We build handling equipment to order, usually one machine per customer. The first customer winds aluminium foil, and its staff carry the rolls by hand. We need a pneumatic assisted lifting manipulator: air takes the weight, and one operator guides the load.

1. It lifts 80 kg at 0.6 MPa.
2. Rolls are 240 mm in diameter (230 to 250 mm by batch) and 800 mm long. The outer layer must not be marked.
3. It picks up rolls standing on the floor and lays them flat, with the roll's axis up to 1,000 mm high.
4. It works from 1.0 to 2.2 m from its centre, all the way round, without having to turn back.
5. A balanced roll moves slowly up or down with 50 N at most. When the machine is parked, a 50 N push on the handle must not move it.
6. If the air fails or a hose bursts, the roll stays gripped, at its height and angle. One person can then lower and free it.
7. Gripping and releasing each occupy both hands (ISO 13851). A hanging roll cannot be released.
8. The hall is dry, 10 to 35 °C, with 4.0 m clear height. The roof carries no load. The concrete floor may be drilled, and 800 by 800 mm of it is free.
9. There is no electricity at the workplace. Shop air is 0.6 MPa and 900 l/min, through a DN 10 coupling.
10. The whole machine weighs 600 kg at most.
11. It makes 300 lifts a day, 250 days a year, for ten years.
12. We expect 60 machines a year. Most customers will have another load, so whatever holds the load must be exchangeable without changing the rest.
13. Our trade is steel fabrication with a small machine shop. Sixty a year pays for no moulds or dies, and our mill cannot take every large welded assembly whole.

The designer's answer:

## What the roll does to the arm

The roll weighs 785 N. I estimate 51 kg for boom and link, 27 for the elbow, 49 for the forearm, 52 for the drop arm and 50 for the tilting head.

- **Floor, arm straight, roll laid flat:** 785×3.00 + 1,001×2.94 + 481×2.04 + 265×1.3 + 500×0.55 = 6.9 kN m.
- **Boom twist, forearm square to it, roll laid flat:** 785×1.61 + 1,001×1.55 + 481×0.65 = 3.1 kN m.
- **Lift, boom level:** 258 kg at 1.2 m, plus about 0.2 for the boom and link, is 3.2 kN m.

## Reaching in as well as out

| Choice | Taken | Alternative, and why it loses |
|---|---|---|
| Stand | Column on a 700 mm square plate, eight M16 anchors | Wheeled base 800 wide: 6.9/0.4 = 17.3 kN, so 1.8 t to stay upright |
| Suspension | Rigid arm | Rope: the roll sits 0.485 m ahead of the tilt shaft, and 381 N m would swing it |
| Reach | 1,200 boom, 1,300 folding forearm | One fixed jib serves a single ring |
| Levelling | Boom and link, pivots 200 apart | A single boom tips the forearm's axis through 61.5° |
| Lift | 160 bore | 125 bore: 6.9 kN × 0.32 m = 2.2 kN m, but 2.6 is needed at the top |
| Tilt | Two 80 bores | One gives 3,016 × 0.136 = 410 N m, but 490 is needed |

The boom swings from 25.5° down to 36° up. The link keeps the elbow's axis upright, so folding the forearm does not change the lift moment.

## One pressure at every height

The lift cylinder stands on the turntable and pulls the boom's tail down. Its pin is 400 behind the pivot and 12 above the boom's line. The effective lever, divided by the cosine of the boom's angle, then stays between 395.3 and 405.7 mm. That is ±1.3%, or 35 N of 2.7 kN. With the pin on the line it would be ±2.2%, about 60 N, which breaks the 50 N limit.

The cylinder spans 888 to 1,318 between pins and the arm uses 900 to 1,308. Polyurethane buffers stop the boom before the piston bottoms.

## Pivots under twist

Boom (101.6 wide, 76.2 deep, 4.76 wall) and link (114.3 wide, 4 wall) lie flat against twist and side bending. Each hub has two bearings 102 apart. Twist puts 3.1/2/0.102 = 15 kN on each. With the link's thrust, that passes the roughly 15 kN static rating of a 35 bore ball bearing. I use sealed spherical roller bearings rated 85 kN; the worst pose is estimated at 27 kN.

## What each axis needs and gets

There are no motors or reducers. Brake figures assume friction of 0.35.

| Axis | Needs | Has |
|---|---|---|
| Slew | 50 N × 3.37 m = 169 N m | Two calipers: 0.35×6,000×0.185 = 389 N m |
| Lift | 3.2 kN m level, 2.6 at the top | 11.3 kN × 0.40 = 4.5, × 0.32 = 3.6 |
| Elbow | 50 × 1.98 = 99 N m, plus about 38 from lean | 0.35×3,000×0.156 = 164 N m |
| Swivel | 50 × 0.68 = 34 N m | 0.35×3,000×0.110 = 115 N m |
| Tilt | 381 + 108 = 489 N m, roll upright | 2×3,016×0.136 = 820 N m |
| Grip | 785 N on four pads | 1.8 kN per pad on a 240 roll, about 1.5 on a 250; that needs friction of 0.13, to be tested on foil |

Counted between their middles, the slew's taper roller bearings carry 6.9/0.154 = 45 kN each, the elbow's 3.1/0.125 = 25 kN.

## Holding the roll without air

Springs set the brakes and air frees them. A blocking valve shuts the air into the lift cylinder, and check valves do the same for tilt and grip. A rupture valve at the lift's port closes if a hose bursts. A guarded button lowers the arm without supply, and buttons on the check valves free tilt and jaws.

Each clamp pulls a crosshead whose two toggles close two jaws. The pads sit 15° past the roll's middle, so they also draw it against its rest: four rubber-faced plates on the edges of the clamp's decks. On a 240 roll the piston has 12 mm left to follow smaller rolls and pad wear.

Grip and enable buttons sit in boxes 300 apart and work through a two-hand block. Release sends unload and enable through the same block; without it, a tied-down enable button would free one hand. If unload alone is held while the roll sinks, it must be let go and pressed anew, within 0.5 s of enable. If both are pressed together from the start and held, the jaws open as soon as the roll is set down. Release also needs a signal that the load has been set down.

## Pieces for sixty machines

| Family | Material | Process | What it asks of the shape |
|---|---|---|---|
| Base, cheeks, ribs, levers | S235, S355 | Laser-cut, welded | Flat outlines from stocked plate |
| Boom, link, forearm, drop arm | S355 tube | Sawn, mitred or coped | Straight lengths |
| Arm flanges | S235 | Laser-cut 15.88, faced to 12.7 after welding | Stock for weld distortion |
| Swivel housings | S235 | Turned from hollow bar | Elbow and wrist seats bored after welding |
| Spindles | 42CrMo4 | Turned | Both bearing seats in one chucking |
| Pivot pins | C45 | Turned | Plain shanks |
| Cabinet, button boxes | DC01 | Laser-cut, folded | Open trays |
| Pads, stop cushions | NBR | Water-jet-cut sheet | Constant thickness |

Cylinders, calipers, valves, bearings, seals and buffers are bought.

## Air through an endless turn

A 16 mm tube climbs the pedestal to a rotary union under the hollow slew spindle. The valve cabinet rides on the mast, so nothing else crosses the turning joint. A conduit with 15 tubes follows the arm, with loops at its joints. Full lifting speed takes about 820 l/min: 0.14 m/s × 18,850 mm² at 5.2 times atmospheric pressure. A 5 litre receiver covers peaks.

## Assembly and service

The slewing unit is built on the bench and bolted to the anchored pedestal. Mast, head, boom with link, lift cylinder, elbow, forearm, wrist and tool follow, then cabinet and hoses. Screws at the link's straps level the elbow. The post and the neck of the drop arm are machined before the crank joins them, because the whole is too big for the mill. Covered hand holes reach the rotary union. Eight M10 bolts release the clamp frame; eight M8 screws release the whole drop arm.

## Check against the brief

1. **80 kg:** met on estimated masses; the lift uses about 72% of its pull at 0.6 MPa.
2. **Rolls:** the grip signal covers 225 to 250, with nothing to spare at 250, so the range is to be tested. Marking: provided for, to be tested on foil. The pads are gentle, with a strip 53 wide and 1,820/(53×150) = 0.23 MPa, but they press the roll with 2×1,820×sin 15° = 0.94 kN per clamp toward the decks, whose bare edges are only 6.35 thick. So these edges are cut back by 10, and each deck carries two rubber-faced plates, 24° to either side of the middle. With a strip about 48 wide, the four press with 940/(4×cos 24°×48×30) = 0.18 MPa, less than the pads. A 230 roll gets about 2.3 kN per pad, or 0.3 MPa, so the test must include one. The feeler's steel tip touches the roll too, and belongs in the test.
3. **Heights:** met. The frame stops 55 mm above the floor, and a laid roll's axis reaches 1,146. The arm must rise before it tilts a roll picked from the floor.
4. **Working ring:** met, 0.70 m inward and at least 2.46 m outward to the swivel axis, with endless slew.
5. **Hand force:** in motion, not shown. Geometry takes 35 N, which leaves 15 for friction, or 45 N at the rod: 0.024 bar on the piston. Cylinder friction is to be tested; if it takes more, the lift needs a cylinder with less friction. A 230 roll can be 8% lighter than a 240, or 64 N, so the "loaded" regulator must be set for each batch. At full speed, pressure loss adds about 75 N. Parked, the elbow holds (164−38)/1.98 = 64 N at a pad friction of 0.35, to be tested. Up and down it is missed: the shut-in air is a spring of 0.53×18,850/418 = 24 N/mm at the rod, or 2.6 at the raised tool, so 50 N moves it by about 20 mm with a roll, or 25 without, unless cylinder friction holds it. The lift needs a spring-set rod lock that holds 11.3 kN; the longer cylinder changes the mast's geometry.
6. **Air failure:** provided for, to be tested. The blocked lift still springs a little. If a roll slips out, trapped air throws the arm up by an estimated 0.2 m; I have no rod lock or damper. The lock must also set if the grip signal is lost before the roll is set down; how far the arm jumps before it bites is to be tested. While it holds, the set-down signal and the lift cylinder's bleed must both be shut off, and it may be freed, by hand for lowering too, only while the air in the cylinder balances the weight.
7. **Two hands, no release in the air:** two hands are provided for, to be tested. Grip and unload share one side of the two-hand block through a shuttle valve, and enable has the other, so a tied-down button stops both gripping and release. No release in the air is missed: without air, the clamps' buttons would drop a hanging roll. They need a lock that opens only once it stands; how to sense that without air has still to be worked out.
8. **Site:** met, 3.47 m high at the top and 700 by 700 on the floor, apart from the supply tube. NBR seals stand 10 to 35 °C. An outer anchor pulls about 6.9/(2×0.66) = 5.2 kN, 125 mm deep; the floor's thickness and concrete grade must still be asked.
9. **Supply:** nothing electric. The lift's 820 of 900 l/min rests on estimated masses, so it is to be measured. Lifting and tilting together at full speed would ask for more, and then slow down.
10. **Mass:** my budget was 465 kg; the parts add up to an estimated 535. Under 600, with 65 kg left for the rod lock and the other missing parts; to be weighed with them.
11. **750,000 lifts:** not met yet, and to be tested. The boom's hub welds are the weak spot, at an estimated 37 to 46 MPa range. Class 36 fillet welds are allowed 36×(2/0.75)^(1/3)/1.35 = 37, so these need full penetration and a new sum.
12. **Other loads:** met by the two bolted joints.
13. **Shop limits:** no piece needs a mould or die of its own. The mill is still open: boom and forearm are 1.69 and 1.48 m long when machined after welding. I need its travel from you; if that is too short, their ends must be machined first and joined in a jig.

One trade-off remains: with the tool at the floor, the buttons are only 0.44 to 0.61 m high, so the operator stoops. The boxes must sit higher; how high is to be tried at both ends of the lift.

The rod lock with its controls, the lock on the clamps' buttons, the new hub welds and the higher boxes are not in the model that follows. Do not build from it until the first three are in it. The higher boxes can follow after a trial on the first machine, but before it is delivered.

design.py (build123d, millimetres) builds the pieces and their assembly, and ends with product, the parts list, where each made piece names the folder of its shop programs. Its other words: bodies: what moves as one, the first standing still; joins: how the copies of a body hold; joints: a tree, each at 0 in the pose drawn; stops: copies that meet at the end of a range; loops: pins that close a linkage; cables: drawn only; order: each copy with the way it comes from, and how far; show: about six seconds of the product at work; stands: false if it is held, hung or bolted down; mounted: what a wall, door or bench holds; carries: the load of its use; yearly: how many are made in a year; spec: the ratings, loads, sizes and flows of such a product; drives: what moves each axis; tools: tool points with their payload. Part 1 of 5:

FILE: design.py
"""Column-mounted pneumatic lifting manipulator with a tilting twin clamp, 80 kg at 0.6 MPa."""

from collections import defaultdict, namedtuple
from math import acos, asin, atan2, cos, degrees, dist, hypot, pi, radians, sin, tan

from build123d import *


# ---------------------------------------------------------------- stock and standards
T1, T2, T3, T5, T6, T8, T10, T13, T16, T19, T25 = 1.52, 1.9, 3.04, 4.76, 6.35, 7.94, 9.53, 12.7, 15.88, 19.05, 25.4  # sheet and plate as stocked
BASE_T, TABLE_T, FLANGE_T, CHEEK_T = T13, T13, T13, T10
RIB_T, TAIL_T, TOOL_T, GUSSET_T = T8, T6, T8, T5
DISC_T, CAP_T, SHOE_T, SHELF_T, PANEL_T = T5, T5, T6, T10, T8
COLUMN_WALL, ARM_WALL, LIGHT_WALL = T5, 4, 3  # of the tubes
EDGE = 0.5  # lead-in on turned edges
SLIP = 0.4  # on diameter, where a round passes through a cut hole
PILOT = 0.1  # on diameter, off a centring spigot
FIT = 0.02  # on diameter, on an m6 bearing seat
CUP_FIT = 0.04  # on diameter, off a P7 seat in a housing; twice that, R7, under the slew cups
RUN = 0.04  # on diameter, off a pin
JIG_PLAY = 0.2  # on diameter, in pin holes that are finished first and then welded in line on a dummy pin
PIN_PLAY, SIDE_PLAY = 0.6, 0.5  # along a pin: at its circlip, and beside each spacer in a welded fork
BEND_R, CORNER_RELIEF = 2, 1
PITCH = {4: 0.7, 5: 0.8, 6: 1, 8: 1.25, 10: 1.5, 12: 1.75, 16: 2}
TAP_DRILL = {4: 3.3, 5: 4.2, 6: 5, 8: 6.8, 10: 8.5, 12: 10.2, 16: 14}
CLEAR = {4: 4.5, 5: 5.5, 6: 6.6, 8: 9, 10: 11, 12: 13.5, 16: 17.5}
G18, G14, G38, G34 = (9.73, 0.907), (13.16, 1.337), (16.66, 1.337), (26.44, 1.814)  # ISO 228 pipe threads: diameter, pitch
CAP_HEAD = {4: (7, 3), 5: (8.5, 4), 6: (10, 5), 8: (13, 6), 10: (16, 8), 12: (18, 10), 16: (24, 14)}  # ISO 4762: head, key
NUT = {10: (16, 8.4), 12: (18, 10.8), 16: (24, 14.8)}  # ISO 4032: across flats, height
WASHER = {8: (8.4, 16, 1.6), 10: (10.5, 20, 2), 16: (17, 30, 3)}  # ISO 7089
SUNK_SCREW = (5, 12, 11.2, 3)  # ISO 10642: size, length, head, key
# Blind threads (size, depth)
PIN_THREAD, FLANGE_THREAD, COVER_THREAD, SMALL_THREAD, NIPPLE_THREAD = (10, 22), (12, 23), (8, 18), (5, 10), (6, 8)
CIRCLIP = {12: (11.5, 1, 1.1), 16: (15.2, 1, 1.1), 20: (19, 1.2, 1.3), 30: (28.6, 1.5, 1.6)}  # DIN 471: groove, thickness, slot

# ---------------------------------------------------------------- the pose, degrees
BASE_TURN, DROOP, FOREARM_TURN, TOOL_TURN = -35, 25.5, -48, -18
LOWEST, HIGHEST = DROOP, 36  # boom below and above level; at its lowest the tool is 55 off the floor
ELBOW_SWING, WRIST_SWING, TILT = 150, 160, 90

# ---------------------------------------------------------------- base and pedestal
BASE_W, BASE_R = 700, 30
BASE_HOLE = 220
ANCHOR_OUT, ANCHOR_APART, ANCHOR_HOLE, JACK_OUT = 312, 180, 20, 305
ANCHOR_UP = 45  # M16 rods, bonded 125 deep into concrete; only what stands above the floor is drawn
JACK, JACK_L = 12, 50  # ISO 4017 levelling screws
GUSSET_W, GUSSET_H, GUSSET_TOE, GUSSET_TOP = 243, 520, 55, 40
PEDESTAL_D, PEDESTAL_L, INLET_Z = 241.3, 944, 110
FLANGE_D, FLANGE_PCD, FLANGE_BOLTS = 350, 300, 8
PEDESTAL_BORE = 230
PORT_BOSS_D, PORT_BOSS_L, PORT_HOLE = 38.1, 16, 25  # where the air line passes a column's wall
# Covered hand holes in the back of pedestal and mast, for changing the rotary union and the air line
HAND_HOLE, HATCH_W, HATCH_H, HATCH_R, HATCH_SCREWS, PEDESTAL_HATCH_Z, MAST_HATCH_Z = 110, 130, 150, 8, 128, 840, 95
RIB_W, RIB_H = 48, 110
RECESS = 3  # of the centring spigots
PEDESTAL_TOP = BASE_T + PEDESTAL_L
SLEW_FOOT = PEDESTAL_TOP + FLANGE_T

# ---------------------------------------------------------------- the three swivels; z from each housing's lower face
# Bearings (bore, outside, width, cone, cup), locknuts (outside, height, pitch, washer, its outside, keyway, its depth)
# and seals (shaft, width)
SLEW_BEARING, SLEW_NUT, SLEW_SEAL = (100, 180, 37, 34, 29), (130, 18, 2, 1.75, 142, 14, 3.5), (140, 13)  # 30220, KM20
ELBOW_BEARING, ELBOW_NUT, ELBOW_SEAL = (60, 95, 23, 23, 17.5), (80, 11, 2, 1.5, 86, 9, 2.5), (75, 10)  # 32012, KM12
WRIST_BEARING, WRIST_NUT, WRIST_SEAL = (50, 80, 20, 20, 15.5), (70, 11, 1.5, 1.25, 74, 7, 2.5), (60, 8)  # 32010, KM10
SLEW_SEAT, ELBOW_SEAT, WRIST_SEAT = SLEW_BEARING[1] - 2 * CUP_FIT, ELBOW_BEARING[1] - CUP_FIT, WRIST_BEARING[1] - CUP_FIT
ROLLER_LEAN = 14
SLEW_L, SLEW_LOW, SLEW_HIGH, SLEW_THROAT, SLEW_PCD = 195, 44, 161, 165, 210
SLEW_ROOM, ELBOW_ROOM, WRIST_ROOM, CUP_SHOULDER = 230, 105, 90, 10  # grease rooms between the cups
SLEW_END, SLEW_TOP, SLEW_WAY, SPINDLE_PCD = -17, 268, 76.2, 110
SLEW_LOW_SEAL, UNION_PLATE_T, UNION_SPIGOT, UNION_PCD = (100, 12), 13, 6, 88  # the lower seal runs on the union plate's rim
SLEW_CAP_H, SLEW_CAP_RIM, SLEW_CAP_WALL, SLEW_CAP_ROOM, SLEW_CAP_BORE, SLEW_CAP_LEDGE, SLEW_CAP_PRESS = 31, 7, 4, 150, 120, 172, 0.08
COVER_H, COVER_BORE, COVER_LIP, COVER_SCREWS = 54, 170, 158, 6
COVER_NIPPLE_TURN, COVER_NIPPLE_Z = 120, 18
SPINDLE_FLANGE_D, SLEW_DISC_D = 340, 410
SLEW_Z = SLEW_FOOT + T16 - RECESS
ELBOW_D, ELBOW_L, ELBOW_LOW, ELBOW_HIGH, ELBOW_THROAT, ELBOW_END = 127, 165, 27, 129, 86, -12
ELBOW_DISC_D, ELBOW_DISC_Z, DISC_PCD = 352, 170, 150
ELBOW_HEAD_D, ELBOW_HEAD_H, ELBOW_PCD = 190, 35, 160
ELBOW_CAP_D, ELBOW_CAP_PCD, ELBOW_CAP_T, ELBOW_CAP_H, ELBOW_CAP_FLOOR = 124, 111, 5, 19, 4
ELBOW_HEAD_Z = ELBOW_DISC_Z + DISC_T
ELBOW_TOP = ELBOW_HEAD_Z + ELBOW_HEAD_H
WRIST_D, WRIST_L, WRIST_LOW, WRIST_HIGH, WRIST_THROAT, WRIST_END = 111, 140, 32, 108, 72, 144
WRIST_FLANGE_D, WRIST_PCD, WRIST_BOLTS, WRIST_SPIGOT, WRIST_POCKET = 165, 136, (60, 120, 240, 300), 92, 8
WRIST_HEAD_D, WRIST_HEAD_TOP, WRIST_HEAD_H, WRIST_DISC_D, WRIST_BRAKE_TURN = 155, -4, 18, 260, 225
WRIST_HEAD_Z = WRIST_HEAD_TOP - WRIST_HEAD_H
SPIGOT_D, SPIGOT_H, SPINDLE_BORE = 40, 4, 25
RELIEF_W = 4  # thread run-out under each locknut's bearing

# ---------------------------------------------------------------- end stops of elbow and wrist
# A dog, keyed into the rim of the spindle's head, lands flat on a wedge of rubber; 200 N on the handle press that with under 4.5 MPa
# Dogs: thickness, as milled to fit the keyway; radii of heel, root and tip; the root's length in the head; the blade's two edges from the head's face; screw; depth of its thread
Dog = namedtuple("Dog", "t heel root tip key near far screw thread")
ELBOW_DOG = Dog(18, 66, ELBOW_HEAD_D / 2, 126, 20, DISC_T + 0.5, 21, 8, 19)
WRIST_DOG = Dog(12, 58, 74, 81, WRIST_HEAD_H - 1, 0.5, 17, 6, 12)
ELBOW_CUSHION_R, ELBOW_CUSHION_Z, ELBOW_CUSHION_T = 142, 149, 20
ELBOW_STOP_X, ELBOW_STOP_D, ELBOW_STOP_COLLAR, ELBOW_STOP_SPIGOT, ELBOW_STOP_PIN = 112, 38, 50, 25, 18
WRIST_CUSHION_R, WRIST_CUSHION_Z, WRIST_CUSHION_T = 83, -3, 15
CUSHION_BACK, BEAD_ROOM = 5, 4  # rubber round the tip of the wrist's stop, and room for the weld at its root

# ---------------------------------------------------------------- air disc brakes
CALIPER_L, CALIPER_W, CALIPER_H, CALIPER_BITE = 78, 74, 80, 46
CALIPER_SEAM_X, CALIPER_SEAM_W, CALIPER_SEAM_DEEP = 53, 2, 1
CALIPER_BORE, CALIPER_AXIS, CALIPER_GAP, CALIPER_FLOOR = 63, 37, 18, 30
BRAKE_PAD_D, PAD_LIFT, BRAKE_SPRING = 40, 2, 1500  # the springs press each pad with so many N
CALIPER_SCREWS = ((68, -24), (68, 24))
CALIPER_PORT_Z, CALIPER_PORT_DEEP, CALIPER_SEAT_L, HANGER_W = 28, 9, 82, 63.5
SLEW_BRAKE_TURNS = (-14, 14)  # two calipers side by side

# ---------------------------------------------------------------- mast and head
TABLE_D, TABLE_REACH, TABLE_TONGUE = 360, 480, 200
MAST_D, MAST_L, MAST_OUTLET = 215.9, 718, 190
MAST_BORE = 203
FOOT_X, FOOT_H, FOOT_R, FOOT_BOSS_L = 370, 60, 33, 84
SPINE_H, SPINE_LOW, SPINE_KNEE = 135, 55, 215
TABLE_Z = SLEW_Z + SLEW_TOP - RECESS + T25
MAST_Z = TABLE_Z + TABLE_T
MAST_TOP = MAST_Z + MAST_L
HEAD_Z = MAST_TOP + 2 * FLANGE_T
PIVOT_Z, PIVOTS = 2470, 200
CHEEK_W, CHEEK_TOP, CHEEK_GAP, CHEEK_CUT = 250, 197, 150, (50, 62)
STRAP_W, STRAP_FOOT, STRAP_SHOULDER, STRAP_L, STRAP_FLOAT = 70, 148, 170, 242, 5
STRAP_SCREWS = [(x, y) for x in (-57, 57) for y in (-192, -226)]
BLOCK_W, BLOCK_H, BLOCK_AT, BLOCK_SCREWS, STRAP_JACK_L = 45, 78, (101, -209), 44, 50
STOP_ARM, STOP_W, STOP_T, TAIL_WEB_Z, TAIL_WEB_T = 130, 64, T19, 52, T16  # the lift's stops
BUFFER, BUMPER = (63, 25, 10, 12), (25, 20, 6, 18)  # diameter, height, stud, its length
RIVET_NUT_HOLE, RIVET_NUT_HEAD, RIVET_NUT_RIM, RIVET_NUT_L, RIVET_NUT_THREAD = 9, 13, 1.5, 11.2, 6.5  # M6, as set

# ---------------------------------------------------------------- boom, link and their pivots
BOOM_L, TAIL_L, BOOM_H, COPE_BACK = 1200, 400, 76.2, 26
BOOM_W, LINK_W = 101.6, 114.3  # both lie flat, against the twist and side bending of a forearm that stands across them
TAIL_R, TAIL_BELLY, TAIL_NOSE, TAIL_WEB_L = 48, 70, 32, 80
TAIL_HOLD_DOWNS = ((65, 0), (110, 0))  # tooling holes, between the cheeks
TAIL_RISE, TAIL_PIN_D = 12, 35  # the pin stands over the boom's line, so that one pressure balances the arm within 35 N at every height
HUB_D, HUB_L = 88.9, 130
PIVOT_BORE, PIVOT_OD, PIVOT_W, PIVOT_RING = 35, 72, 28, 42  # sealed spherical roller bearings BS2-2207
PIN_D, SPACER_NOSE, SPACER_EDGE, FORK_PLAY = 30, 8, 0.8, 0.1  # the pins run through the spacers, which lie in the bearings
HUB_CIRCLIP, SHIM = (75, 2.5, 2.65), (PIVOT_BORE, 45, 0.5)  # DIN 472: groove, thickness, slot; DIN 988 shims, chosen to fill each welded fork
HUB_SEAT, HUB_SHOULDER = PIVOT_OD - CUP_FIT, HUB_L / 2 - PIVOT_W
SPACER_D, CAP_D, ELBOW_PIN_CAP_D, CAP_SCREWS = 41.275, 50, 84, 64
BOOM_CLIPS, VENT_D = (-450, -800), 5
TIP_X, TIP_Z = -BOOM_L * cos(radians(DROOP)), PIVOT_Z - BOOM_L * sin(radians(DROOP))
TAIL_ARM, TAIL_LEAD = hypot(TAIL_L, TAIL_RISE), degrees(atan2(TAIL_RISE, TAIL_L))
TAIL_X, TAIL_Z = TAIL_ARM * cos(radians(DROOP + TAIL_LEAD)), PIVOT_Z + TAIL_ARM * sin(radians(DROOP + TAIL_LEAD))

# ---------------------------------------------------------------- lift cylinder, ISO 15552, 160 bore; z from its foot pin
LIFT_BORE, LIFT_STROKE, LIFT_BARREL, LIFT_CAP, LIFT_CAP_T, LIFT_TIES, LIFT_ROD = 160, 430, 170, 190, 45, 140, 40
LIFT_REAR, LIFT_L8, LIFT_WH = 55, 180, 80  # together the standard's XD of 315
CLEVIS_GAP, CLEVIS_W, CLEVIS_ROOM, FOOT_PIN = 90, 170, 35, 30  # MP2, size 160
LIFT_EYE = (TAIL_PIN_D, 43, 28, 80, 57, 125, 36, 56, 46, 50)  # bore, ball width, eye width, head, ball, height, thread, its length, neck, flats
LIFT_NUT_H, LIFT_THREAD_L = 18, 70
LIFT_FRONT = LIFT_REAR + LIFT_L8 + LIFT_STROKE
LIFT_SHOULDER = LIFT_FRONT + LIFT_WH
LIFT_SHUT = LIFT_SHOULDER + LIFT_NUT_H + LIFT_EYE[5]
RUPTURE_L, ADAPTER_W, ADAPTER_L, CHOKE_D = 40, 42, 44, 2  # the valves in the two ports, and the adapter under the rod side's
SWITCH_L, SWITCH_W, SWITCH_ASIDE, SWITCH_UP, SWITCH_PITCH = 46, 22, 27, 12, 30  # piston switches on the tie rods of lift and clamps
LIFT_SPAN = dist((FOOT_X, MAST_Z + FOOT_H), (TAIL_X, TAIL_Z))
LIFT_LEAN = degrees(asin((TAIL_X - FOOT_X) / LIFT_SPAN))

# ---------------------------------------------------------------- elbow bracket; from its upper pin
ELBOW_OUT, ELBOW_DOWN, NOSE, ELBOW_UP, ELBOW_BELLY, LOBE_R = 190, 108, 285, 43, 105, 58
DECK_BACK, LOW_DECK_Z, LOW_DECK_T = 48, -100, T6
ELBOW_Z = TIP_Z - ELBOW_DOWN
DECK_TOP = ELBOW_DISC_Z + DISC_T / 2 - CALIPER_H / 2 - ELBOW_DOWN
ELBOW_BRAKE_R = ELBOW_DISC_D / 2 - CALIPER_BITE

# ---------------------------------------------------------------- forearm; x from the elbow axis
FOREARM_L, FOREARM_H, FOREARM_W, FOREARM_BACK = 1300, 139.7, 76.2, 60
GOOSE_ANGLE, GOOSE_DROP, STUB_L = 45, 221, 47
ROOT_RIBS, KNEE_PLATE_L, KNEE_PLATE_H = 36, 90, 62
FOREARM_CLIPS = (60, 500, 940)
FOREARM_Z = ELBOW_Z + ELBOW_TOP + FLANGE_T + FOREARM_H / 2
KNEE_X = FOREARM_L - GOOSE_DROP / tan(radians(GOOSE_ANGLE))
GOOSE_L = GOOSE_DROP / sin(radians(GOOSE_ANGLE))
WRIST_Z = FOREARM_Z - GOOSE_DROP - STUB_L - FLANGE_T - WRIST_L

# ---------------------------------------------------------------- drop arm; from the wrist axis, the clamps face +y
DROP_W, DROP_FLANGE_D, DROP_PCD, DROP_BOLTS, NECK_L = 82.55, 160, 130, 8, 112
CRANK, CRANK_ANGLE, POST_END = 260, 37.5, 355
DROP_Z = WRIST_Z + WRIST_HEAD_Z - DISC_T - FLANGE_T
CRANK_L = CRANK / sin(radians(CRANK_ANGLE))
POST_Z = DROP_Z - NECK_L - CRANK / tan(radians(CRANK_ANGLE))
CRANK_CLIPS, POST_CLIP_Z, CONDUIT_BACK = (220, 380), 1080, 18
JUNCTION_Z, JUNCTION_Y, JUNCTION_SCREWS = 900, -12, 70
SHELF_W, SHELF_FRONT, SHELF_BACK, SHELF_GUSSET_Y = 320, 185, 12, 25  # from the post's middle
SHELF_RIB_L, SHELF_RIB_H, SHELF_RIBS = 130, 90, 54  # under the shelf, between the cylinders
SHAFT_Z, SHAFT_D, BOSS_D, BOSS_L, BOSS_BORE, BOSS_BUSH_L = 410, 30, 50.8, 98, 34, 26
LEVER, LEVER_GAP, CYLINDER_X = 136, 51, 85
LUG_H, LUG_R, LUG_W, LUG_OUT = 53, 18, 70, 19.5

# ---------------------------------------------------------------- tilt cylinders, ISO 15552, 80 bore; z from the clevis pin
TILT_BORE, TILT_STROKE, TILT_E, TILT_CAP, TILT_TG, TILT_ROD = 80, 275, 94, 43, 72, 25
TILT_XD, TILT_BODY, TILT_WH, TILT_AM, TILT_NUT_H, TILT_FLUTES = 36, 403, 46, 40, 10, 58
TILT_CLEVIS_GAP, TILT_CLEVIS_W, TILT_CLEVIS_T, HANGER_PIN = 50, 90, 14, 16  # MP2, size 80
TILT_EYE = (20, 25, 18, 46, 34.93, 77, 20, 33, 27.5, 30)
TILT_SPARE = (TILT_STROKE - 2 * LEVER) / 2
TILT_SPAN = TILT_XD + TILT_BODY + TILT_WH + TILT_STROKE - TILT_SPARE + TILT_NUT_H + TILT_EYE[5]
HANGER_Z = SHAFT_Z - LEVER + TILT_SPAN
SHELF_Z = HANGER_Z + LUG_H
SMALL_PIN, SMALL_SPACER_D = 20, 26
SMALL_SPACER_L = (LEVER_GAP - TILT_EYE[1]) / 2 - SIDE_PLAY

# ---------------------------------------------------------------- handle; from the post's middle
HANDLE_X, HANDLE_W, HANDLE_H, HANDLE_Z, HANDLE_D, HANDLE_R = 462, 480, 522, 532, 25.4, 51
HANDLE_ARM, HANDLE_ARM_Z, HANDLE_BAR, HANDLE_WALL = 44.45, 695, 31.75, 2
TIES, POST_TIES, BAR_TIES = (220, 385), (748, 723), (618, 365)  # along the handle arm, and heights on the post and on the bar
BOX_W, BOX_H, BOX_D, BOX_LIP, BOX_Y, BOX_Z, BOX_FACE = 66, 250, 75, 40, 150, 525, 472
BUTTON_PITCH, BUTTON_HOLE, BOX_GLAND_IN = 56, 22.5, 52  # ISO 22 mm controls
BOX_SCREWS, BOX_SCREW_IN = 220, 32  # on each box's outer side, behind the bow, where a driver reaches them
BOX_STRAP_W, BOX_CORE, BOX_PLAY = 25, 3.3, 0.6

# ---------------------------------------------------------------- tilting head; from the shaft
FRAME_W, FRAME_H, FRAME_TUBE, FRAME_DEEP, FRAME_Y, FRAME_Z = 240, 614, 38.1, 63.5, 190, -48
EYE_R, LEVER_R, LEVER_ROOT = 26, 42, 56
CARRIER_H, CARRIER_BOLTS = 180, (-75, -45, 45, 75)
CRUSH_D, CRUSH_WALL, CRUSH_HOLE = 17.2, 3.2, 17.5  # sleeves that keep the bolts from crushing the frame
BUMPER_X = 85
CLAMP_APART = 360
# Clamps, from the frame's back on each cylinder's axis, drawn shut on the usual roll
CLAMP_BORE, CLAMP_STROKE, CLAMP_L, CLAMP_CAP, CLAMP_CAP_D, CLAMP_EARS, CLAMP_ROD, CLAMP_COLLAR = 100, 30, 138, 36, 118, 124, 25, 40
CLAMP_RESERVE = 12  # of the stroke is left to shut further: the jaws grip rolls of 225 to 250, and follow up as the pads wear
CLAMP_OPEN = CLAMP_STROKE - CLAMP_RESERVE
CLAMP_PLATE_W, CLAMP_PLATE_H = 230, 160
WORK_D, WORK_Y, DECK_FRONT = 240, 232, 131  # the roll that is gripped
JAW_PIVOT, JAW_TAIL, JAW_BUSH, JAW_BUSH_L = (95, 98), (92, 32), 23, 15
CROSSHEAD_HOLE = 12.5
TOGGLE_L, TOGGLE_ANGLE, TOGGLE_W, TOGGLE_PIN, TOGGLE_PLAY = 68, 28, 28, 12, 0.2
CROSS_X, CROSS_Y = JAW_TAIL[0] - TOGGLE_L * cos(radians(TOGGLE_ANGLE)), JAW_TAIL[1] + TOGGLE_L * sin(radians(TOGGLE_ANGLE))
PAD_L, PAD_H, PAD_T, PAD_ANGLE, PAD_SQUEEZE = 110, 150, 10, 15, 3
REST_L, REST_W, REST_ANGLE, REST_SQUEEZE = 54, 30, 24, 2.4  # rubber-faced plates, two on each deck's edge
SHOE_R = WORK_D / 2 - PAD_SQUEEZE + PAD_T + SHOE_T
REST_R = WORK_D / 2 - REST_SQUEEZE + PAD_T + SHOE_T
DECK_GAP = T19 + 2 * (SMALL_SPACER_L + SIDE_PLAY)
JAW_GRIP = DECK_GAP + 2 * T6
TOGGLE_GRIP = T19 + 2 * (TOGGLE_PLAY + T6)
SENSOR_Y, SENSOR_SCREWS, SPLITTER_SCREWS = 84, 24, 44
FEELER_D, FEELER_L, FEELER_PROUD, FEELER_TRAVEL = 8, 36, 6, 10  # it stands proud of the work's rest, and trips after 2

# ---------------------------------------------------------------- cabinet; x right, y up, z out from its back
CABINET_W, CABINET_H, CABINET_D, CABINET_LIP, CABINET_Z = 400, 500, 180, 20, 1650
DOOR_D, DOOR_GAP, HINGES, HINGE_L, HINGE_LEAF, HINGE_D, HINGE_OUT, DOOR_SWING = 18, 2, 340, 50, 15, 10, 12, 180
LOCK_AT, LOCK_HOLE, LOCK_REACH = (142, 15), 20, 44
LOCK_DEEP = DOOR_D + DOOR_GAP
RAIL_L, RAIL_W, RAIL_T, RAIL_APART, RAIL_SCREWS = 290, 32, T13, 380, 260
RAIL_DOWELS, DOWEL_D, DOWEL_L = 200, 8, 20  # ISO 2338; the cabinet hangs on them until it is screwed on
PANEL_W, PANEL_H, PANEL_OFF, SPACER_THREAD = 340, 430, 15, 11
GLAND_AT, GLAND_HOLE, GROMMET_HOLE = (165, 110), 32.5, 25
GROMMET_OUT = 53
LIFT_GROMMET, FLOOR_GROMMETS = (110, GROMMET_OUT), [(x, GROMMET_OUT) for x in (128, 96, 60)]
SERVICE_AT, SERVICE_UP, SERVICE_SCREWS = (60, 105), 65, 40  # on the right side: y, z
# Valves on the panel
REGULATORS, REGULATOR_SCREWS = ((-110, 120), (-10, 120)), 66
BOOSTER_AT, BOOSTER_SCREWS = (110, 55), 86
SET_DOWN_AT, SET_DOWN_SCREWS = (110, 150), 72
TWO_HAND_AT, TWO_HAND_SCREWS, TWO_HAND_PITCH = (-113, -130), 52, 11
BANK_AT, BANK_SCREWS, VALVE_PITCH, VALVES = (-60, -20), 160, 26, 5
SUPPLY_AT, SUPPLY_SCREWS = (40, -140), 220
FOOT_T, PORT_Z = 4, 29
RECEIVER_D, RECEIVER_L, RECEIVER_Z, RECEIVER_SCREWS, RECEIVER_OUT, RECEIVER_BOSS = 140, 380, 1710, 440, 78, 6

# ---------------------------------------------------------------- hoses and conduits
CONDUIT_D, CONDUIT_UP, HANDLE_CONDUIT_D = 28, 22, 25
MAIN_TUBE, MAIN_BORE, MULTI_TUBE, TOOL_TUBE, SMALL_TUBE, SIGNAL_TUBE = 16, 12, 12, 8, 6, 3
BUNDLE_D, SOCKET_L, TEE_ARM, GLAND_H, UNION_TOP, UNION_FOOT = 22, 10, 22, 36, 40, -78
PLUG_D, PLUG_AT = 24, (700, 1120)
UNDER_ARM = (HANDLE_ARM + HANDLE_CONDUIT_D) / 2 + 0.5
AT_POST, BEHIND_BAR, BOX_LINES = (51.5, 44), 32, 22  # where the ties hold the handle's conduit and the boxes' two lines
BAR = 6  # working pressure
PAYLOAD_KG, WEIGHT_KG = 80, 535

# ================================================================ shapes that several pieces share
UP, DOWN = (Align.CENTER, Align.CENTER, Align.MIN), (Align.CENTER, Align.CENTER, Align.MAX)
X, Y, Z = Vector(1, 0, 0), Vector(0, 1, 0), Vector(0, 0, 1)
UPRIGHT, SIDEWAYS, FLIP = Plane.XZ.location, Plane.YZ.location, Rot(180, 0, 0)


def aim(point, axis, x_dir=None):
    """A place whose z points along axis."""
    return Plane(point, x_dir=x_dir, z_dir=axis).location


def polar(radius, angle):
    return radius * cos(radians(angle)), radius * sin(radians(angle))


def bolt_circle(pcd, count, start=None):
    """Points on a circle, which straddle the x axis unless start is given."""
    return [polar(pcd / 2, (180 / count if start is None else start) + 360 * k / count) for k in range(count)]


def pair(apart, centre=(0, 0), upright=False):
    return [(centre[0], centre[1] + s * apart / 2) if upright else (centre[0] + s * apart / 2, centre[1]) for s in (-1, 1)]


def hull(*circles):
    """The face inside a belt round circles (x, y, r), given anticlockwise."""
    def on(circle, angle):
        return Vector(circle[:2]) + Vector(polar(circle[2], angle))

    ends = []
    for a, b in zip(circles, circles[1:] + circles[:1]):
        out = degrees(atan2(b[1] - a[1], b[0] - a[0]) - acos((a[2] - b[2]) / dist(a[:2], b[:2])))
        ends.append((out, on(a, out), on(b, out)))
    edges = []
    for circle, before, after in zip(circles, ends[-1:] + ends[:-1], ends):
        if circle[2]:
            middle = before[0] + (after[0] - before[0]) % 360 / 2
            edges.append(Edge.make_three_point_arc(before[2], on(circle, middle), after[1]))
        edges.append(Edge.make_line(after[1], after[2]))
    return Face(Wire(edges))


def outline(*corners):
    """A polygon; a corner (x, y, r) is rounded."""
    with BuildSketch() as sketch:
        Polygon(*[c[:2] for c in corners], align=None)
        for corner in (c for c in corners if len(c) > 2):
            fillet(sketch.vertices().sort_by_distance(corner[:2])[0], corner[2])
    return sketch.sketch


def half_section(start, outside, inside=None, edge=EDGE):
    """Half of a turned piece, for revolve. outside and inside are steps (diameter, up to z) from start; outer corners get a lead-in."""
    def stairs(steps):
        lows = [start] + [z for _, z in steps[:-1]]
        return [Vector(d / 2, z) for (d, high), low in zip(steps, lows) for z in (low, high)]

    corners, points = stairs(outside) + stairs(inside or [(0, outside[-1][1])])[::-1], []
    for before, corner, after in zip(corners[-1:] + corners[:-1], corners, corners[1:] + corners[:1]):
        a, b = before - corner, after - corner
        broken = corner.X > 0 and b.cross(a).Z > 0 and min(a.length, b.length) > 2.5 * edge
        points += [corner + a.normalized() * edge, corner + b.normalized() * edge] if broken else [corner]
    with BuildSketch(Plane.XZ) as sketch:
        Polygon(*points, align=None)
    return sketch.sketch


def groove(floor_d, low, high):
    """The room of a groove round the z axis."""
    with BuildPart() as ring:
        with BuildSketch(Plane.XY.offset(low)):
            Circle(floor_d / 2 + 4)
            Circle(floor_d / 2, mode=Mode.SUBTRACT)
        extrude(amount=high - low)
    return ring.part


def drill_depth(size, depth):
    return depth + 3 * PITCH[size]


def tapped(size, depth):
    """The room of a blind tapped hole that goes down from z = 0: thread, core and the drill's point."""
    core, deep = TAP_DRILL[size] / 2, drill_depth(size, depth)
    with BuildPart() as hole:
        with BuildSketch(Plane.XZ):
            Polygon((0, 0), (0, -deep - 0.6 * core), (core, -deep), (core, -depth), (size / 2, -depth), (size / 2, 0), align=None)
        revolve(axis=Axis.Z)
    return hole.part


def flat(face, thickness, *holes):
    """A plate: its outline, and for each size of hole (diameter, centres)."""
    with BuildPart() as plate:
        with BuildSketch():
            add(face)
            for d, centres in holes:
                with Locations(*centres):
                    Circle(d / 2, mode=Mode.SUBTRACT)
        extrude(amount=thickness)
    return plate.part


def disc(d, thickness, bore, *holes):
    with BuildSketch() as rim:
        Circle(d / 2)
    return flat(rim.sketch, thickness, (bore, [(0, 0)]), *holes)


def oblong(width, height, radius, thickness, *holes):
    with BuildSketch() as rim:
        RectangleRounded(width, height, radius)
    return flat(rim.sketch, thickness, *holes)


def rib(width, height, thickness):
    """A gusset for the corner at the origin, sniped to clear the weld there."""
    return flat(outline((0, 6), (6, 0), (width, 0), (width, 8), (8, height), (0, height)), thickness)


def box_tube(w, h, wall, length, start=0, end=0):
    """Hollow section along x, w along y, its ends mitred by start and end degrees."""
    with BuildPart() as tube:
        with BuildSketch(Plane.YZ.offset(-w)):
            RectangleRounded(w, h, 2 * wall)
            RectangleRounded(w - 2 * wall, h - 2 * wall, wall, mode=Mode.SUBTRACT)
        extrude(amount=length + 2 * w)
        split(bisect_by=Plane((0, 0, 0), z_dir=polar(1, -start)), keep=Keep.TOP)
        split(bisect_by=Plane((length, 0, 0), z_dir=polar(1, -end)), keep=Keep.BOTTOM)
    return tube.part


def pierced(part, d, depth, places):
    """The part with a hole that goes depth down from each place."""
    with BuildPart() as piece:
        add(part)
        with Locations(*places):
            Cylinder(d / 2, depth, align=DOWN, mode=Mode.SUBTRACT)
    return piece.part


def sleeve(bore, d, length):
    with BuildPart() as ring:
        revolve(half_section(0, [(d, length)], [(bore, length)]), Axis.Z)
    return ring.part


def tray(width, height, sheet, sides, ends):
    """A sheet on z = 0 with flanges folded up: sides deep along its long edges, ends deep along the others (0: none)."""
    corner = sheet + BEND_R
    with BuildPart() as pan:
        for plane, across, along, deep, other in ((Plane.XZ, width, height, sides, ends), (Plane.YZ, height, width, ends, sides)):
            if deep:
                with BuildSketch(plane):
                    add(outline((-across / 2, deep), (-across / 2, 0, corner), (across / 2, 0, corner), (across / 2, deep), (across / 2 - sheet, deep),
                                (across / 2 - sheet, sheet, BEND_R), (sheet - across / 2, sheet, BEND_R), (sheet - across / 2, deep)))
                extrude(amount=along / 2 - (corner + CORNER_RELIEF if other else 0), both=True)
    return pan.part


def headed_pin(d, grip):
    """A pivot pin with its head on z = 0 and a DIN 471 groove past the grip."""
    (floor, _, slot), seat = CIRCLIP[d], -grip - PIN_PLAY
    with BuildPart() as pin:
        revolve(half_section(seat - slot - 2.5, [(d - RUN, 0), (d + 8, 3)]), Axis.Z)
        add(groove(floor, seat - slot, seat), mode=Mode.SUBTRACT)
    return pin.part


def tapped_pin(d, length):
    """A pin about the origin, tapped M10 in both ends for its caps."""
    with BuildPart() as pin:
        revolve(half_section(-length / 2, [(d, length / 2)], edge=1), Axis.Z)
        with Locations(Pos(0, 0, length / 2), FLIP * Pos(0, 0, length / 2)):
            add(tapped(*PIN_THREAD), mode=Mode.SUBTRACT)
    return pin.part


def journals(bearing, low, high):
    """A spindle's steps under the two cones whose cups stand on shoulders at low and high."""
    bore, _, width, cone, _ = bearing
    return [(bore + FIT, low - width + cone), (bore - 1, high + width - cone), (bore + FIT, high + width)]


def grease_room(d, low, high):
    """What is cut from a housing between the shoulders of its two cups."""
    with BuildPart() as room:
        with Locations((0, 0, low + CUP_SHOULDER)):
            Cylinder(d / 2, high - low - 2 * CUP_SHOULDER, align=UP)
    return room.part


def stop_cushion(housing_d, radius, thickness, swing, dog, stop):
    """A wedge of rubber, 90 Shore A, round the outline of a steel stop; the dog lies flat on either flank, swing degrees from -x."""
    apex = dog.t / 2 / sin(radians(swing))
    with BuildPart() as cushion:
        with BuildSketch():
            with Locations((apex, 0)):
                Polygon((0, 0), polar(2 * radius, swing - 180), polar(2 * radius, 180 - swing), align=None)
            Circle(radius, mode=Mode.INTERSECT)
            Circle(housing_d / 2 + 1, mode=Mode.SUBTRACT)
            add(stop, mode=Mode.SUBTRACT)
        extrude(amount=thickness)
    return cushion.part


def dog_hole(dog):
    """On the root's outer edge, in the dog's own coordinates."""
    return aim((dog.root, dog.key / 2, dog.t / 2), X)


def stop_dog(dog):
    """x is the radius; the root lies over y = 0, in the spindle's head, and the blade under it."""
    rim = outline((dog.heel, dog.key), (dog.heel, -dog.far, 3), (dog.tip, -dog.far, 2), (dog.tip, -dog.near, 2), (dog.root, -dog.near, 2), (dog.root, dog.key))
    return pierced(flat(rim, dog.t), CLEAR[dog.screw], dog.root - dog.heel, [dog_hole(dog)])


def dog_seat(dog):
    """What is cut from a spindle's head, which lies over z = 0: a keyway in its rim, and a thread in the keyway's floor."""
    with BuildPart() as room:
        with BuildSketch(Plane.YZ.offset(dog.heel)):
            SlotCenterPoint((0, 0), (0, dog.key), dog.t + PILOT)
        extrude(amount=dog.tip - dog.heel)
        with Locations(aim((dog.heel, 0, dog.key / 2), X)):
            add(tapped(dog.screw, dog.thread))
    return room.part


def locknut_seat(bearing, nut, seat, end):
    """What is cut from a spindle for its locknut, which bears at z = seat: the thread's run-out and the washer's keyway."""
    way, (pitch, key_w, key_deep) = (1 if end < seat else -1), (nut[2], *nut[5:])
    with BuildPart() as room:
        add(groove(bearing[0] - 1.5 * pitch, *sorted((seat, seat + way * RELIEF_W))))
        with BuildSketch(Plane.YZ.offset(bearing[0] / 2 - key_deep)):
            SlotCenterPoint((0, end), (0, seat), key_w)
        extrude(amount=2 * key_deep)
    return room.part


# ================================================================ base and pedestal
ANCHORS = [p for out in (-ANCHOR_OUT, ANCHOR_OUT) for p in pair(ANCHOR_APART, (0, out)) + pair(ANCHOR_APART, (out, 0), True)]
JACKS = [(x, y) for x in (-JACK_OUT, JACK_OUT) for y in (-JACK_OUT, JACK_OUT)]
FLANGE_HOLES = bolt_circle(FLANGE_PCD, FLANGE_BOLTS)
INLET = aim((0, PEDESTAL_D / 2, INLET_Z), Y)


def make_base_plate():
    return oblong(BASE_W, BASE_W, BASE_R, BASE_T, (BASE_HOLE, [(0, 0)]), (ANCHOR_HOLE, ANCHORS), (JACK, JACKS))


def make_base_gusset():
    return flat(outline((0, 14), (14, 0), (GUSSET_W, 0), (GUSSET_W, GUSSET_TOE, 30), (GUSSET_TOP, GUSSET_H, 25), (0, GUSSET_H)), GUSSET_T)


def hatch_screws(d, z=0):
    return [aim((0, d / 2, z + s * HATCH_SCREWS / 2), Y) for s in (-1, 1)]


def column(d, length, port, hatch_z):
    """A round tube with a hole for the air line, and a hand hole toward +y."""
    with BuildPart() as tube:
        with BuildSketch():
            Circle(d / 2)
            Circle(d / 2 - COLUMN_WALL, mode=Mode.SUBTRACT)
        extrude(amount=length)
        with Locations(port):
            Hole(PORT_HOLE / 2, 2 * COLUMN_WALL)
        with Locations(aim((0, d / 2, hatch_z), Y)):
            Hole(HAND_HOLE / 2, d / 2)
        with Locations(*hatch_screws(d, hatch_z)):
            Hole(2, 2 * COLUMN_WALL)
    return tube.part


def hatch(d):
    """A sheet that is rolled to lie on a column, over its hand hole."""
    half = degrees(HATCH_W / (d + T2))
    with BuildPart() as cover:
        with BuildSketch():
            Circle(d / 2 + T2)
            Circle(d / 2, mode=Mode.SUBTRACT)
            Polygon((0, 0), polar(d, 90 - half), polar(d, 90 + half), align=None, mode=Mode.INTERSECT)
        extrude(amount=HATCH_H / 2, both=True)
        fillet(cover.edges().filter_by(lambda edge: edge.length < 2 * T2), HATCH_R)
        with Locations(*hatch_screws(d)):
            Hole(CLEAR[4] / 2, 2 * T2)
    return cover.part


def make_pedestal():
    return column(PEDESTAL_D, PEDESTAL_L, INLET, PEDESTAL_HATCH_Z)


def make_pedestal_hatch():
    return hatch(PEDESTAL_D)


def make_port_boss():
    # Tapped G3/4 for a bulkhead union
    return disc(PORT_BOSS_D, PORT_BOSS_L, G34[0])


def make_pedestal_flange():
    return disc(FLANGE_D, FLANGE_T, PEDESTAL_BORE, (CLEAR[16], FLANGE_HOLES))


def make_flange_rib():
    return rib(RIB_W, RIB_H, RIB_T)


# ================================================================ slewing unit
HOUSING_SCREWS, COVER_HOLES, SPINDLE_SCREWS = bolt_circle(SLEW_PCD, 8), bolt_circle(SLEW_PCD, COVER_SCREWS), bolt_circle(SPINDLE_PCD, 8)
UNION_SCREWS = bolt_circle(UNION_PCD, 3, 60)
# Each bearing has a nipple just over it; spent grease from the upper one falls into the room between them
SLEW_GREASE = aim((0, PEDESTAL_D / 2, SLEW_LOW + CUP_SHOULDER / 2), Y)
COVER_GREASE = Rot(0, 0, COVER_NIPPLE_TURN) * aim((PEDESTAL_D / 2, 0, COVER_NIPPLE_Z), X)


def make_housing_flange():
    with BuildPart() as flange:
        add(disc(FLANGE_D, T16, SLEW_CAP_LEDGE, (CLEAR[16], FLANGE_HOLES), (CLEAR[12], HOUSING_SCREWS)))
        with Locations((0, 0, T16)):
            Hole((PEDESTAL_D + PILOT) / 2, RECESS)  # centres the housing
    return flange.part


def grease_way(wall):
    """The room of an M6 nipple's hole through a wall, down from z = 0."""
    size, depth = NIPPLE_THREAD
    with BuildPart() as hole:
        Cylinder(size / 2, depth, align=DOWN)
        Cylinder(TAP_DRILL[size] / 2, wall + 1, align=DOWN)
    return hole.part


def make_slew_housing():
    with BuildPart() as housing:
        revolve(half_section(0, [(PEDESTAL_D, SLEW_L)], [(SLEW_SEAT, SLEW_LOW), (SLEW_THROAT, SLEW_HIGH), (SLEW_SEAT, SLEW_L)], 1), Axis.Z)
        add(grease_room(SLEW_ROOM, SLEW_LOW, SLEW_HIGH), mode=Mode.SUBTRACT)
        with Locations(*[Pos(p) * FLIP for p in HOUSING_SCREWS]):
            add(tapped(*FLANGE_THREAD), mode=Mode.SUBTRACT)
        with Locations(*[(*p, SLEW_L) for p in COVER_HOLES]):
            add(tapped(*COVER_THREAD), mode=Mode.SUBTRACT)
        with Locations(SLEW_GREASE):
            add(grease_way((PEDESTAL_D - SLEW_THROAT) / 2), mode=Mode.SUBTRACT)
    return housing.part


def make_slew_spindle():
    # Hollow, for the air line; seats for two 30220 cones and a KM20 nut
    bore, _, width = SLEW_BEARING[:3]
    with BuildPart() as spindle:
        revolve(half_section(SLEW_END, [(bore, SLEW_LOW - width), *journals(SLEW_BEARING, SLEW_LOW, SLEW_HIGH), (SLEW_SEAL[0], SLEW_TOP)], [(SLEW_WAY, SLEW_TOP)], 1.5), Axis.Z)
        add(locknut_seat(SLEW_BEARING, SLEW_NUT, SLEW_LOW - width, SLEW_END), mode=Mode.SUBTRACT)
        with Locations(*[(*p, SLEW_TOP) for p in SPINDLE_SCREWS]):
            add(tapped(*FLANGE_THREAD), mode=Mode.SUBTRACT)
        with Locations(*[Pos(*p, SLEW_END) * FLIP for p in UNION_SCREWS]):
            add(tapped(*SMALL_THREAD), mode=Mode.SUBTRACT)
    return spindle.part


def make_slew_cap():
    # Pressed into the housing and backed by its flange; it keeps the grease in the lower bearing, and carries the lower seal
    seat = SLEW_LOW_SEAL[1] - SLEW_CAP_H
    outside = [(SLEW_CAP_BORE + 3 * SLEW_CAP_WALL, seat - 1), (SLEW_CAP_ROOM + 2 * SLEW_CAP_WALL, 0), (SLEW_SEAT + SLEW_CAP_PRESS, SLEW_CAP_RIM)]
    inside = [(SLEW_CAP_BORE, seat), (SLEW_CAP_BORE - 2 * SLEW_CAP_WALL, seat - 1 + SLEW_CAP_WALL), (SLEW_CAP_ROOM, SLEW_CAP_RIM)]
    with BuildPart() as cap:
        revolve(half_section(-SLEW_CAP_H, outside, inside, 1), Axis.Z)
    return cap.part


def make_union_plate():
    # Centred in the spindle's foot, tapped G3/4 for the rotary union; both come out through the pedestal's hand hole
    with BuildPart() as plate:
        revolve(half_section(0, [(SLEW_LOW_SEAL[0], UNION_PLATE_T), (SLEW_WAY - PILOT, UNION_PLATE_T + UNION_SPIGOT)], edge=1), Axis.Z)
        Hole(G34[0] / 2)
        with Locations(*UNION_SCREWS):
            Hole(CLEAR[5] / 2)
    return plate.part


def make_slew_disc():
    return disc(SLEW_DISC_D, DISC_T, SLEW_BEARING[1] + SLIP, (CLEAR[8], COVER_HOLES))


def make_slew_cover():
    lip = COVER_H - SLEW_SEAL[1]
    with BuildPart() as cover:
        revolve(half_section(-DISC_T - 2, [(SLEW_SEAT - PILOT, 0), (PEDESTAL_D, COVER_H)], [(COVER_BORE, lip - 5), (COVER_LIP, lip), (COVER_BORE, COVER_H)], 1), Axis.Z)
        with Locations(*COVER_HOLES):
            Hole(CLEAR[8] / 2)
        with Locations(COVER_GREASE):
            add(grease_way((PEDESTAL_D - COVER_BORE) / 2), mode=Mode.SUBTRACT)
    return cover.part


def make_spindle_flange():
    with BuildPart() as flange:
        add(disc(SPINDLE_FLANGE_D, T25, SLEW_WAY, (CLEAR[16], FLANGE_HOLES), (CLEAR[12], SPINDLE_SCREWS)))
        Hole((SLEW_SEAL[0] + PILOT) / 2, RECESS)  # centres on the spindle
    return flange.part


# ================================================================ mast and head
SLEW_BRAKE_R = SLEW_DISC_D / 2 - CALIPER_BITE
SLEW_BRAKE_Z = SLEW_Z + SLEW_L + DISC_T / 2
HANGER_H = TABLE_Z - SLEW_BRAKE_Z - CALIPER_H / 2
TABLE_HOLES = [tuple(Vector(SLEW_BRAKE_R + x, y).rotate(Axis.Z, turn))[:2] for turn in SLEW_BRAKE_TURNS for x, y in CALIPER_SCREWS]
HANGER_HOLES = [(0, y) for _, y in CALIPER_SCREWS]
MAST_PORT = aim((MAST_D / 2, 0, MAST_OUTLET), X)
PAD_HOLES = [aim((0, MAST_D / 2, RECEIVER_Z - MAST_Z + s * RECEIVER_SCREWS / 2), Y) for s in (-1, 1)]
PIN_PAIR = [(0, 0), (0, -PIVOTS)]
HEAD_CLIP = aim((0, -FLANGE_D / 2, FLANGE_T / 2), -Y, X)
BLOCK_JACK = aim((BLOCK_W / 2, 0, T16 / 2), X)
BLOCK_HOLES = [p for s in (-1, 1) for p in pair(BLOCK_SCREWS, (s * BLOCK_AT[0], BLOCK_AT[1]), True)]


def make_turntable():
    rim = hull((0, 0, TABLE_D / 2), (TABLE_REACH - 20, 20 - TABLE_TONGUE / 2, 20), (TABLE_REACH - 20, TABLE_TONGUE / 2 - 20, 20))
    return flat(rim, TABLE_T, (MAST_BORE, [(0, 0)]), (CLEAR[16], FLANGE_HOLES), (CLEAR[8], TABLE_HOLES))


def make_mast():
    # The holes behind the receiver's pads let the tap through
    return pierced(column(MAST_D, MAST_L, MAST_PORT, MAST_HATCH_Z), CLEAR[8], 2 * COLUMN_WALL, PAD_HOLES)


def make_mast_hatch():
    return hatch(MAST_D)


def make_mast_flange():
    return disc(FLANGE_D, FLANGE_T, MAST_BORE, (CLEAR[16], FLANGE_HOLES))


def make_cylinder_spine():
    """Carries the lift cylinder's foot, and stiffens the turntable's tongue."""
    root = MAST_D / 2
    with BuildSketch() as rim:
        add(outline((root, 8), (root + 8, 0), (FOOT_X, 0), (FOOT_X, SPINE_LOW), (SPINE_KNEE, SPINE_LOW, 40), (root + 15, SPINE_H), (root, SPINE_H)))
        add(hull((FOOT_X - 2 * FOOT_R, 0, 0), (FOOT_X + 1.5 * FOOT_R, 0, 0), (FOOT_X, FOOT_H, FOOT_R)))
    return flat(rim.sketch, T13, (BOSS_D + SLIP, [(FOOT_X, FOOT_H)]))


def make_foot_boss():
    # Fills the lift cylinder's clevis, and takes two flanged bushes
    return sleeve(BOSS_BORE, BOSS_D, FOOT_BOSS_L)


def make_caliper_hanger():
    """A length of flat bar between the turntable and a slew brake."""
    with BuildPart() as block:
        Box(T19, HANGER_W, HANGER_H, align=UP)
        with Locations(*HANGER_HOLES):
            Hole(CLEAR[8] / 2)
    return block.part


def make_mast_rail():
    # Behind the cabinet
    return oblong(RAIL_L, RAIL_W, 5, RAIL_T, (8, pair(RAIL_SCREWS)), (DOWEL_D, pair(RAIL_DOWELS)))


def make_receiver_pad():
    return oblong(RAIL_W, RAIL_W, 5, RAIL_T, (8, [(0, 0)]))


def make_head_flange():
    with BuildPart() as flange:
        with BuildSketch():
            Circle(FLANGE_D / 2)
            SlotOverall(MAST_BORE, CHEEK_GAP - 10, mode=Mode.SUBTRACT)  # open to the mast between the cheeks
            with Locations(*FLANGE_HOLES):
                Circle(CLEAR[16] / 2, mode=Mode.SUBTRACT)
        extrude(amount=FLANGE_T)
        with Locations(HEAD_CLIP):
            add(tapped(*SMALL_THREAD), mode=Mode.SUBTRACT)
    return flange.part

def make_head_cheek():
    """Drawn about the boom's pivot."""
    half, (cut_x, cut_y), foot = CHEEK_W / 2, CHEEK_CUT, HEAD_Z - PIVOT_Z
    rim = outline((-half, foot), (half, foot), (half, CHEEK_TOP - cut_y, 20), (half - cut_x, CHEEK_TOP, 20), (cut_x - half, CHEEK_TOP, 20), (-half, CHEEK_TOP - cut_y, 20))
    return flat(rim, CHEEK_T, (PIN_D + JIG_PLAY, PIN_PAIR[:1]), (PIN_D + STRAP_FLOAT, PIN_PAIR[1:]), (8, STRAP_SCREWS + BLOCK_HOLES))


def make_head_roof():
    return oblong(CHEEK_W - 2 * CHEEK_CUT[0] - 20, CHEEK_GAP, 2, T6)


def make_stop_plate():
    # Carries a buffer between the cheeks
    return oblong(STOP_W, CHEEK_GAP, 2, STOP_T, (10, [(0, 0)]))


def make_levelling_strap():
    """Hangs on the boom's pin and carries the link's; shifting its foot levels the elbow."""
    side, foot = STRAP_W / 2, STRAP_FOOT / 2
    with BuildPart() as strap:
        with BuildSketch():
            add(outline((-side, 0), (-side, -STRAP_SHOULDER, 8), (-foot, -STRAP_SHOULDER, 4), (-foot, -STRAP_L, 4),
                        (foot, -STRAP_L, 4), (foot, -STRAP_SHOULDER, 4), (side, -STRAP_SHOULDER, 8), (side, 0)))
            Circle(side)
            with Locations(*PIN_PAIR):
                Circle(PIN_D / 2, mode=Mode.SUBTRACT)
            with Locations(*STRAP_SCREWS):
                SlotCenterToCenter(STRAP_FLOAT, CLEAR[8], mode=Mode.SUBTRACT)
        extrude(amount=CHEEK_T)
    return strap.part


def make_levelling_block():
    block = oblong(BLOCK_W, BLOCK_H, 3, T16, (CLEAR[8], pair(BLOCK_SCREWS, upright=True)))
    return pierced(block, 8, BLOCK_W, [BLOCK_JACK])


# ================================================================ boom and link
BOOM_CLIP_PLACES = [aim((-x - COPE_BACK, BOOM_H / 2, 0), Y, X) for x in BOOM_CLIPS]
LINK_VENT = aim((BOOM_L / 2, -BOOM_H / 2, 0), -Y)
COPES, COPED_L = [(-COPE_BACK, 0), (BOOM_L - COPE_BACK, 0)], BOOM_L - 2 * COPE_BACK


def coped_tube(width, wall):
    """Runs from the mast's hub to the elbow's, and is milled to fit round both."""
    with BuildPart() as tube:
        add(box_tube(BOOM_H, width, wall, COPED_L))
        with Locations(*COPES):
            Cylinder(HUB_D / 2, width, mode=Mode.SUBTRACT)
    return tube.part


def make_boom_tube():
    return pierced(coped_tube(BOOM_W, T5), 5, 2 * T5, BOOM_CLIP_PLACES)


def make_link_tube():
    return pierced(coped_tube(LINK_W, ARM_WALL), VENT_D, 2 * ARM_WALL, [LINK_VENT])


def make_pivot_hub():
    # One bore for both bearings, each of which stops on a DIN 472 circlip
    groove_d, thickness, slot = HUB_CIRCLIP
    with BuildPart() as hub:
        revolve(half_section(-HUB_L / 2, [(HUB_D, HUB_L / 2)], [(HUB_SEAT, HUB_L / 2)], 1), Axis.Z)
        with Locations(*[side * Pos(0, 0, HUB_SHOULDER - thickness) for side in (Location(), FLIP)]):
            Cylinder(groove_d / 2, slot, align=UP, mode=Mode.SUBTRACT)
    return hub.part


def make_tail_plate():
    belly = (0, 0, TAIL_BELLY)
    rim = hull((TAIL_L, TAIL_RISE, TAIL_R), belly, (-TAIL_L, TAIL_NOSE - 8, 8), (-TAIL_L, 8 - TAIL_NOSE, 8), belly)
    return flat(rim, TAIL_T, (HUB_D + SLIP, [(0, 0)]), (TAIL_PIN_D + JIG_PLAY, [(TAIL_L, TAIL_RISE)]), (CLEAR[6], TAIL_HOLD_DOWNS))


def make_tail_web():
    # Two tie the tail plates, and each meets a buffer
    return oblong(TAIL_WEB_L, BOOM_W, 2, TAIL_WEB_T)


def make_head_pin():
    return tapped_pin(PIN_D - RUN / 2, CHEEK_GAP + 4 * CHEEK_T)


def make_elbow_pin():
    return tapped_pin(PIN_D - RUN / 2, CHEEK_GAP + 2 * CHEEK_T)


def make_tail_pin():
    return tapped_pin(TAIL_PIN_D - RUN / 2, BOOM_W + 2 * TAIL_T)


def make_hub_sleeve():
    # Between the inner rings, centred on the spacers' noses
    return sleeve(PIVOT_BORE + SLIP, SPACER_D, 2 * HUB_SHOULDER)


def make_hub_spacer():
    # A flanged bush: it lies in its bearing and holds its shim, so that a hub goes into its fork with nothing loose
    face = (CHEEK_GAP - HUB_L) / 2 - FORK_PLAY
    with BuildPart() as bush:
        revolve(half_section(-PIVOT_W - SPACER_NOSE, [(PIVOT_BORE - RUN / 2, SHIM[2]), (SPACER_D, face)], [(PIN_D, face)], SPACER_EDGE), Axis.Z)
    return bush.part


def make_tail_spacer():
    return sleeve(TAIL_PIN_D + SLIP, SPACER_D, (BOOM_W - LIFT_EYE[1]) / 2 - SHIM[2])


def make_pin_cap():
    return disc(CAP_D, CAP_T, CLEAR[10])


def make_elbow_pin_cap():
    return disc(ELBOW_PIN_CAP_D, CAP_T, CLEAR[10], (CLEAR[8], pair(CAP_SCREWS, upright=True)))


def make_foot_pin():
    return headed_pin(FOOT_PIN, CLEVIS_W)


# ================================================================ elbow
ELBOW_CAP_HOLES = bolt_circle(ELBOW_CAP_PCD, 3, 60)
ELBOW_BOLTS, DISC_SCREWS = bolt_circle(ELBOW_PCD, 4), bolt_circle(DISC_PCD, 4, 22.5)
ELBOW_GREASE = aim((ELBOW_D / 2, 0, (ELBOW_LOW + ELBOW_HIGH) / 2 - 15), X)
PIN_CAP_HOLES = [p for pin in PIN_PAIR for p in pair(CAP_SCREWS, pin, True)]
NOSE_H = DECK_TOP - LOW_DECK_Z - T10 - LOW_DECK_T


def make_elbow_cheek():
    foot = -PIVOTS - LOBE_R
    rim = outline((-NOSE, ELBOW_UP, 5), (-NOSE, -ELBOW_BELLY, 5), (-118, -ELBOW_BELLY, 80), (-36, foot, LOBE_R - 2), (LOBE_R, foot, LOBE_R - 2), (LOBE_R, ELBOW_UP, ELBOW_UP))
    return flat(rim, CHEEK_T, (PIN_D + JIG_PLAY, PIN_PAIR), (8, PIN_CAP_HOLES))


def make_elbow_deck():
    """Drawn about the elbow axis; its tongue carries the brake."""
    nose, back, tip, half, tongue = ELBOW_OUT - NOSE, ELBOW_OUT - DECK_BACK, -ELBOW_BRAKE_R - CALIPER_SEAT_L, CHEEK_GAP / 2, CALIPER_W / 2
    rim = outline((back, half), (nose, half), (nose, tongue, 10), (tip, tongue, 5), (tip, -tongue, 5), (nose, -tongue, 10), (nose, -half), (back, -half))
    return flat(rim, T10, (ELBOW_D + SLIP, [(0, 0)]), (ELBOW_STOP_SPIGOT + SLIP, [(ELBOW_STOP_X, 0)]), (CLEAR[8], [(-ELBOW_BRAKE_R - x, y) for x, y in CALIPER_SCREWS]))


def make_elbow_floor():
    # Closes the bracket from below
    return oblong(2 * (NOSE - ELBOW_OUT), CHEEK_GAP, 2, LOW_DECK_T, (ELBOW_D + SLIP, [(0, 0)]))


def make_elbow_nose():
    return oblong(CHEEK_GAP, NOSE_H, 2, T6)


def make_brake_rib():
    return rib(70, 35, T6)


def make_elbow_stop():
    # A post on the deck; the cushion drops over it onto the collar, and the brake disc keeps it there
    seat = ELBOW_CUSHION_Z - ELBOW_DOWN - DECK_TOP
    with BuildPart() as post:
        revolve(half_section(-T10, [(ELBOW_STOP_SPIGOT, 0), (ELBOW_STOP_COLLAR, seat), (ELBOW_STOP_D, seat + ELBOW_STOP_PIN)], edge=1), Axis.Z)
    return post.part


def make_elbow_cushion():
    with BuildSketch() as post:
        with Locations((ELBOW_STOP_X, 0)):
            Circle((ELBOW_STOP_D + SLIP) / 2)
    return stop_cushion(ELBOW_D, ELBOW_CUSHION_R, ELBOW_CUSHION_T, ELBOW_SWING, ELBOW_DOG, post.sketch)


def make_elbow_dog():
    return stop_dog(ELBOW_DOG)
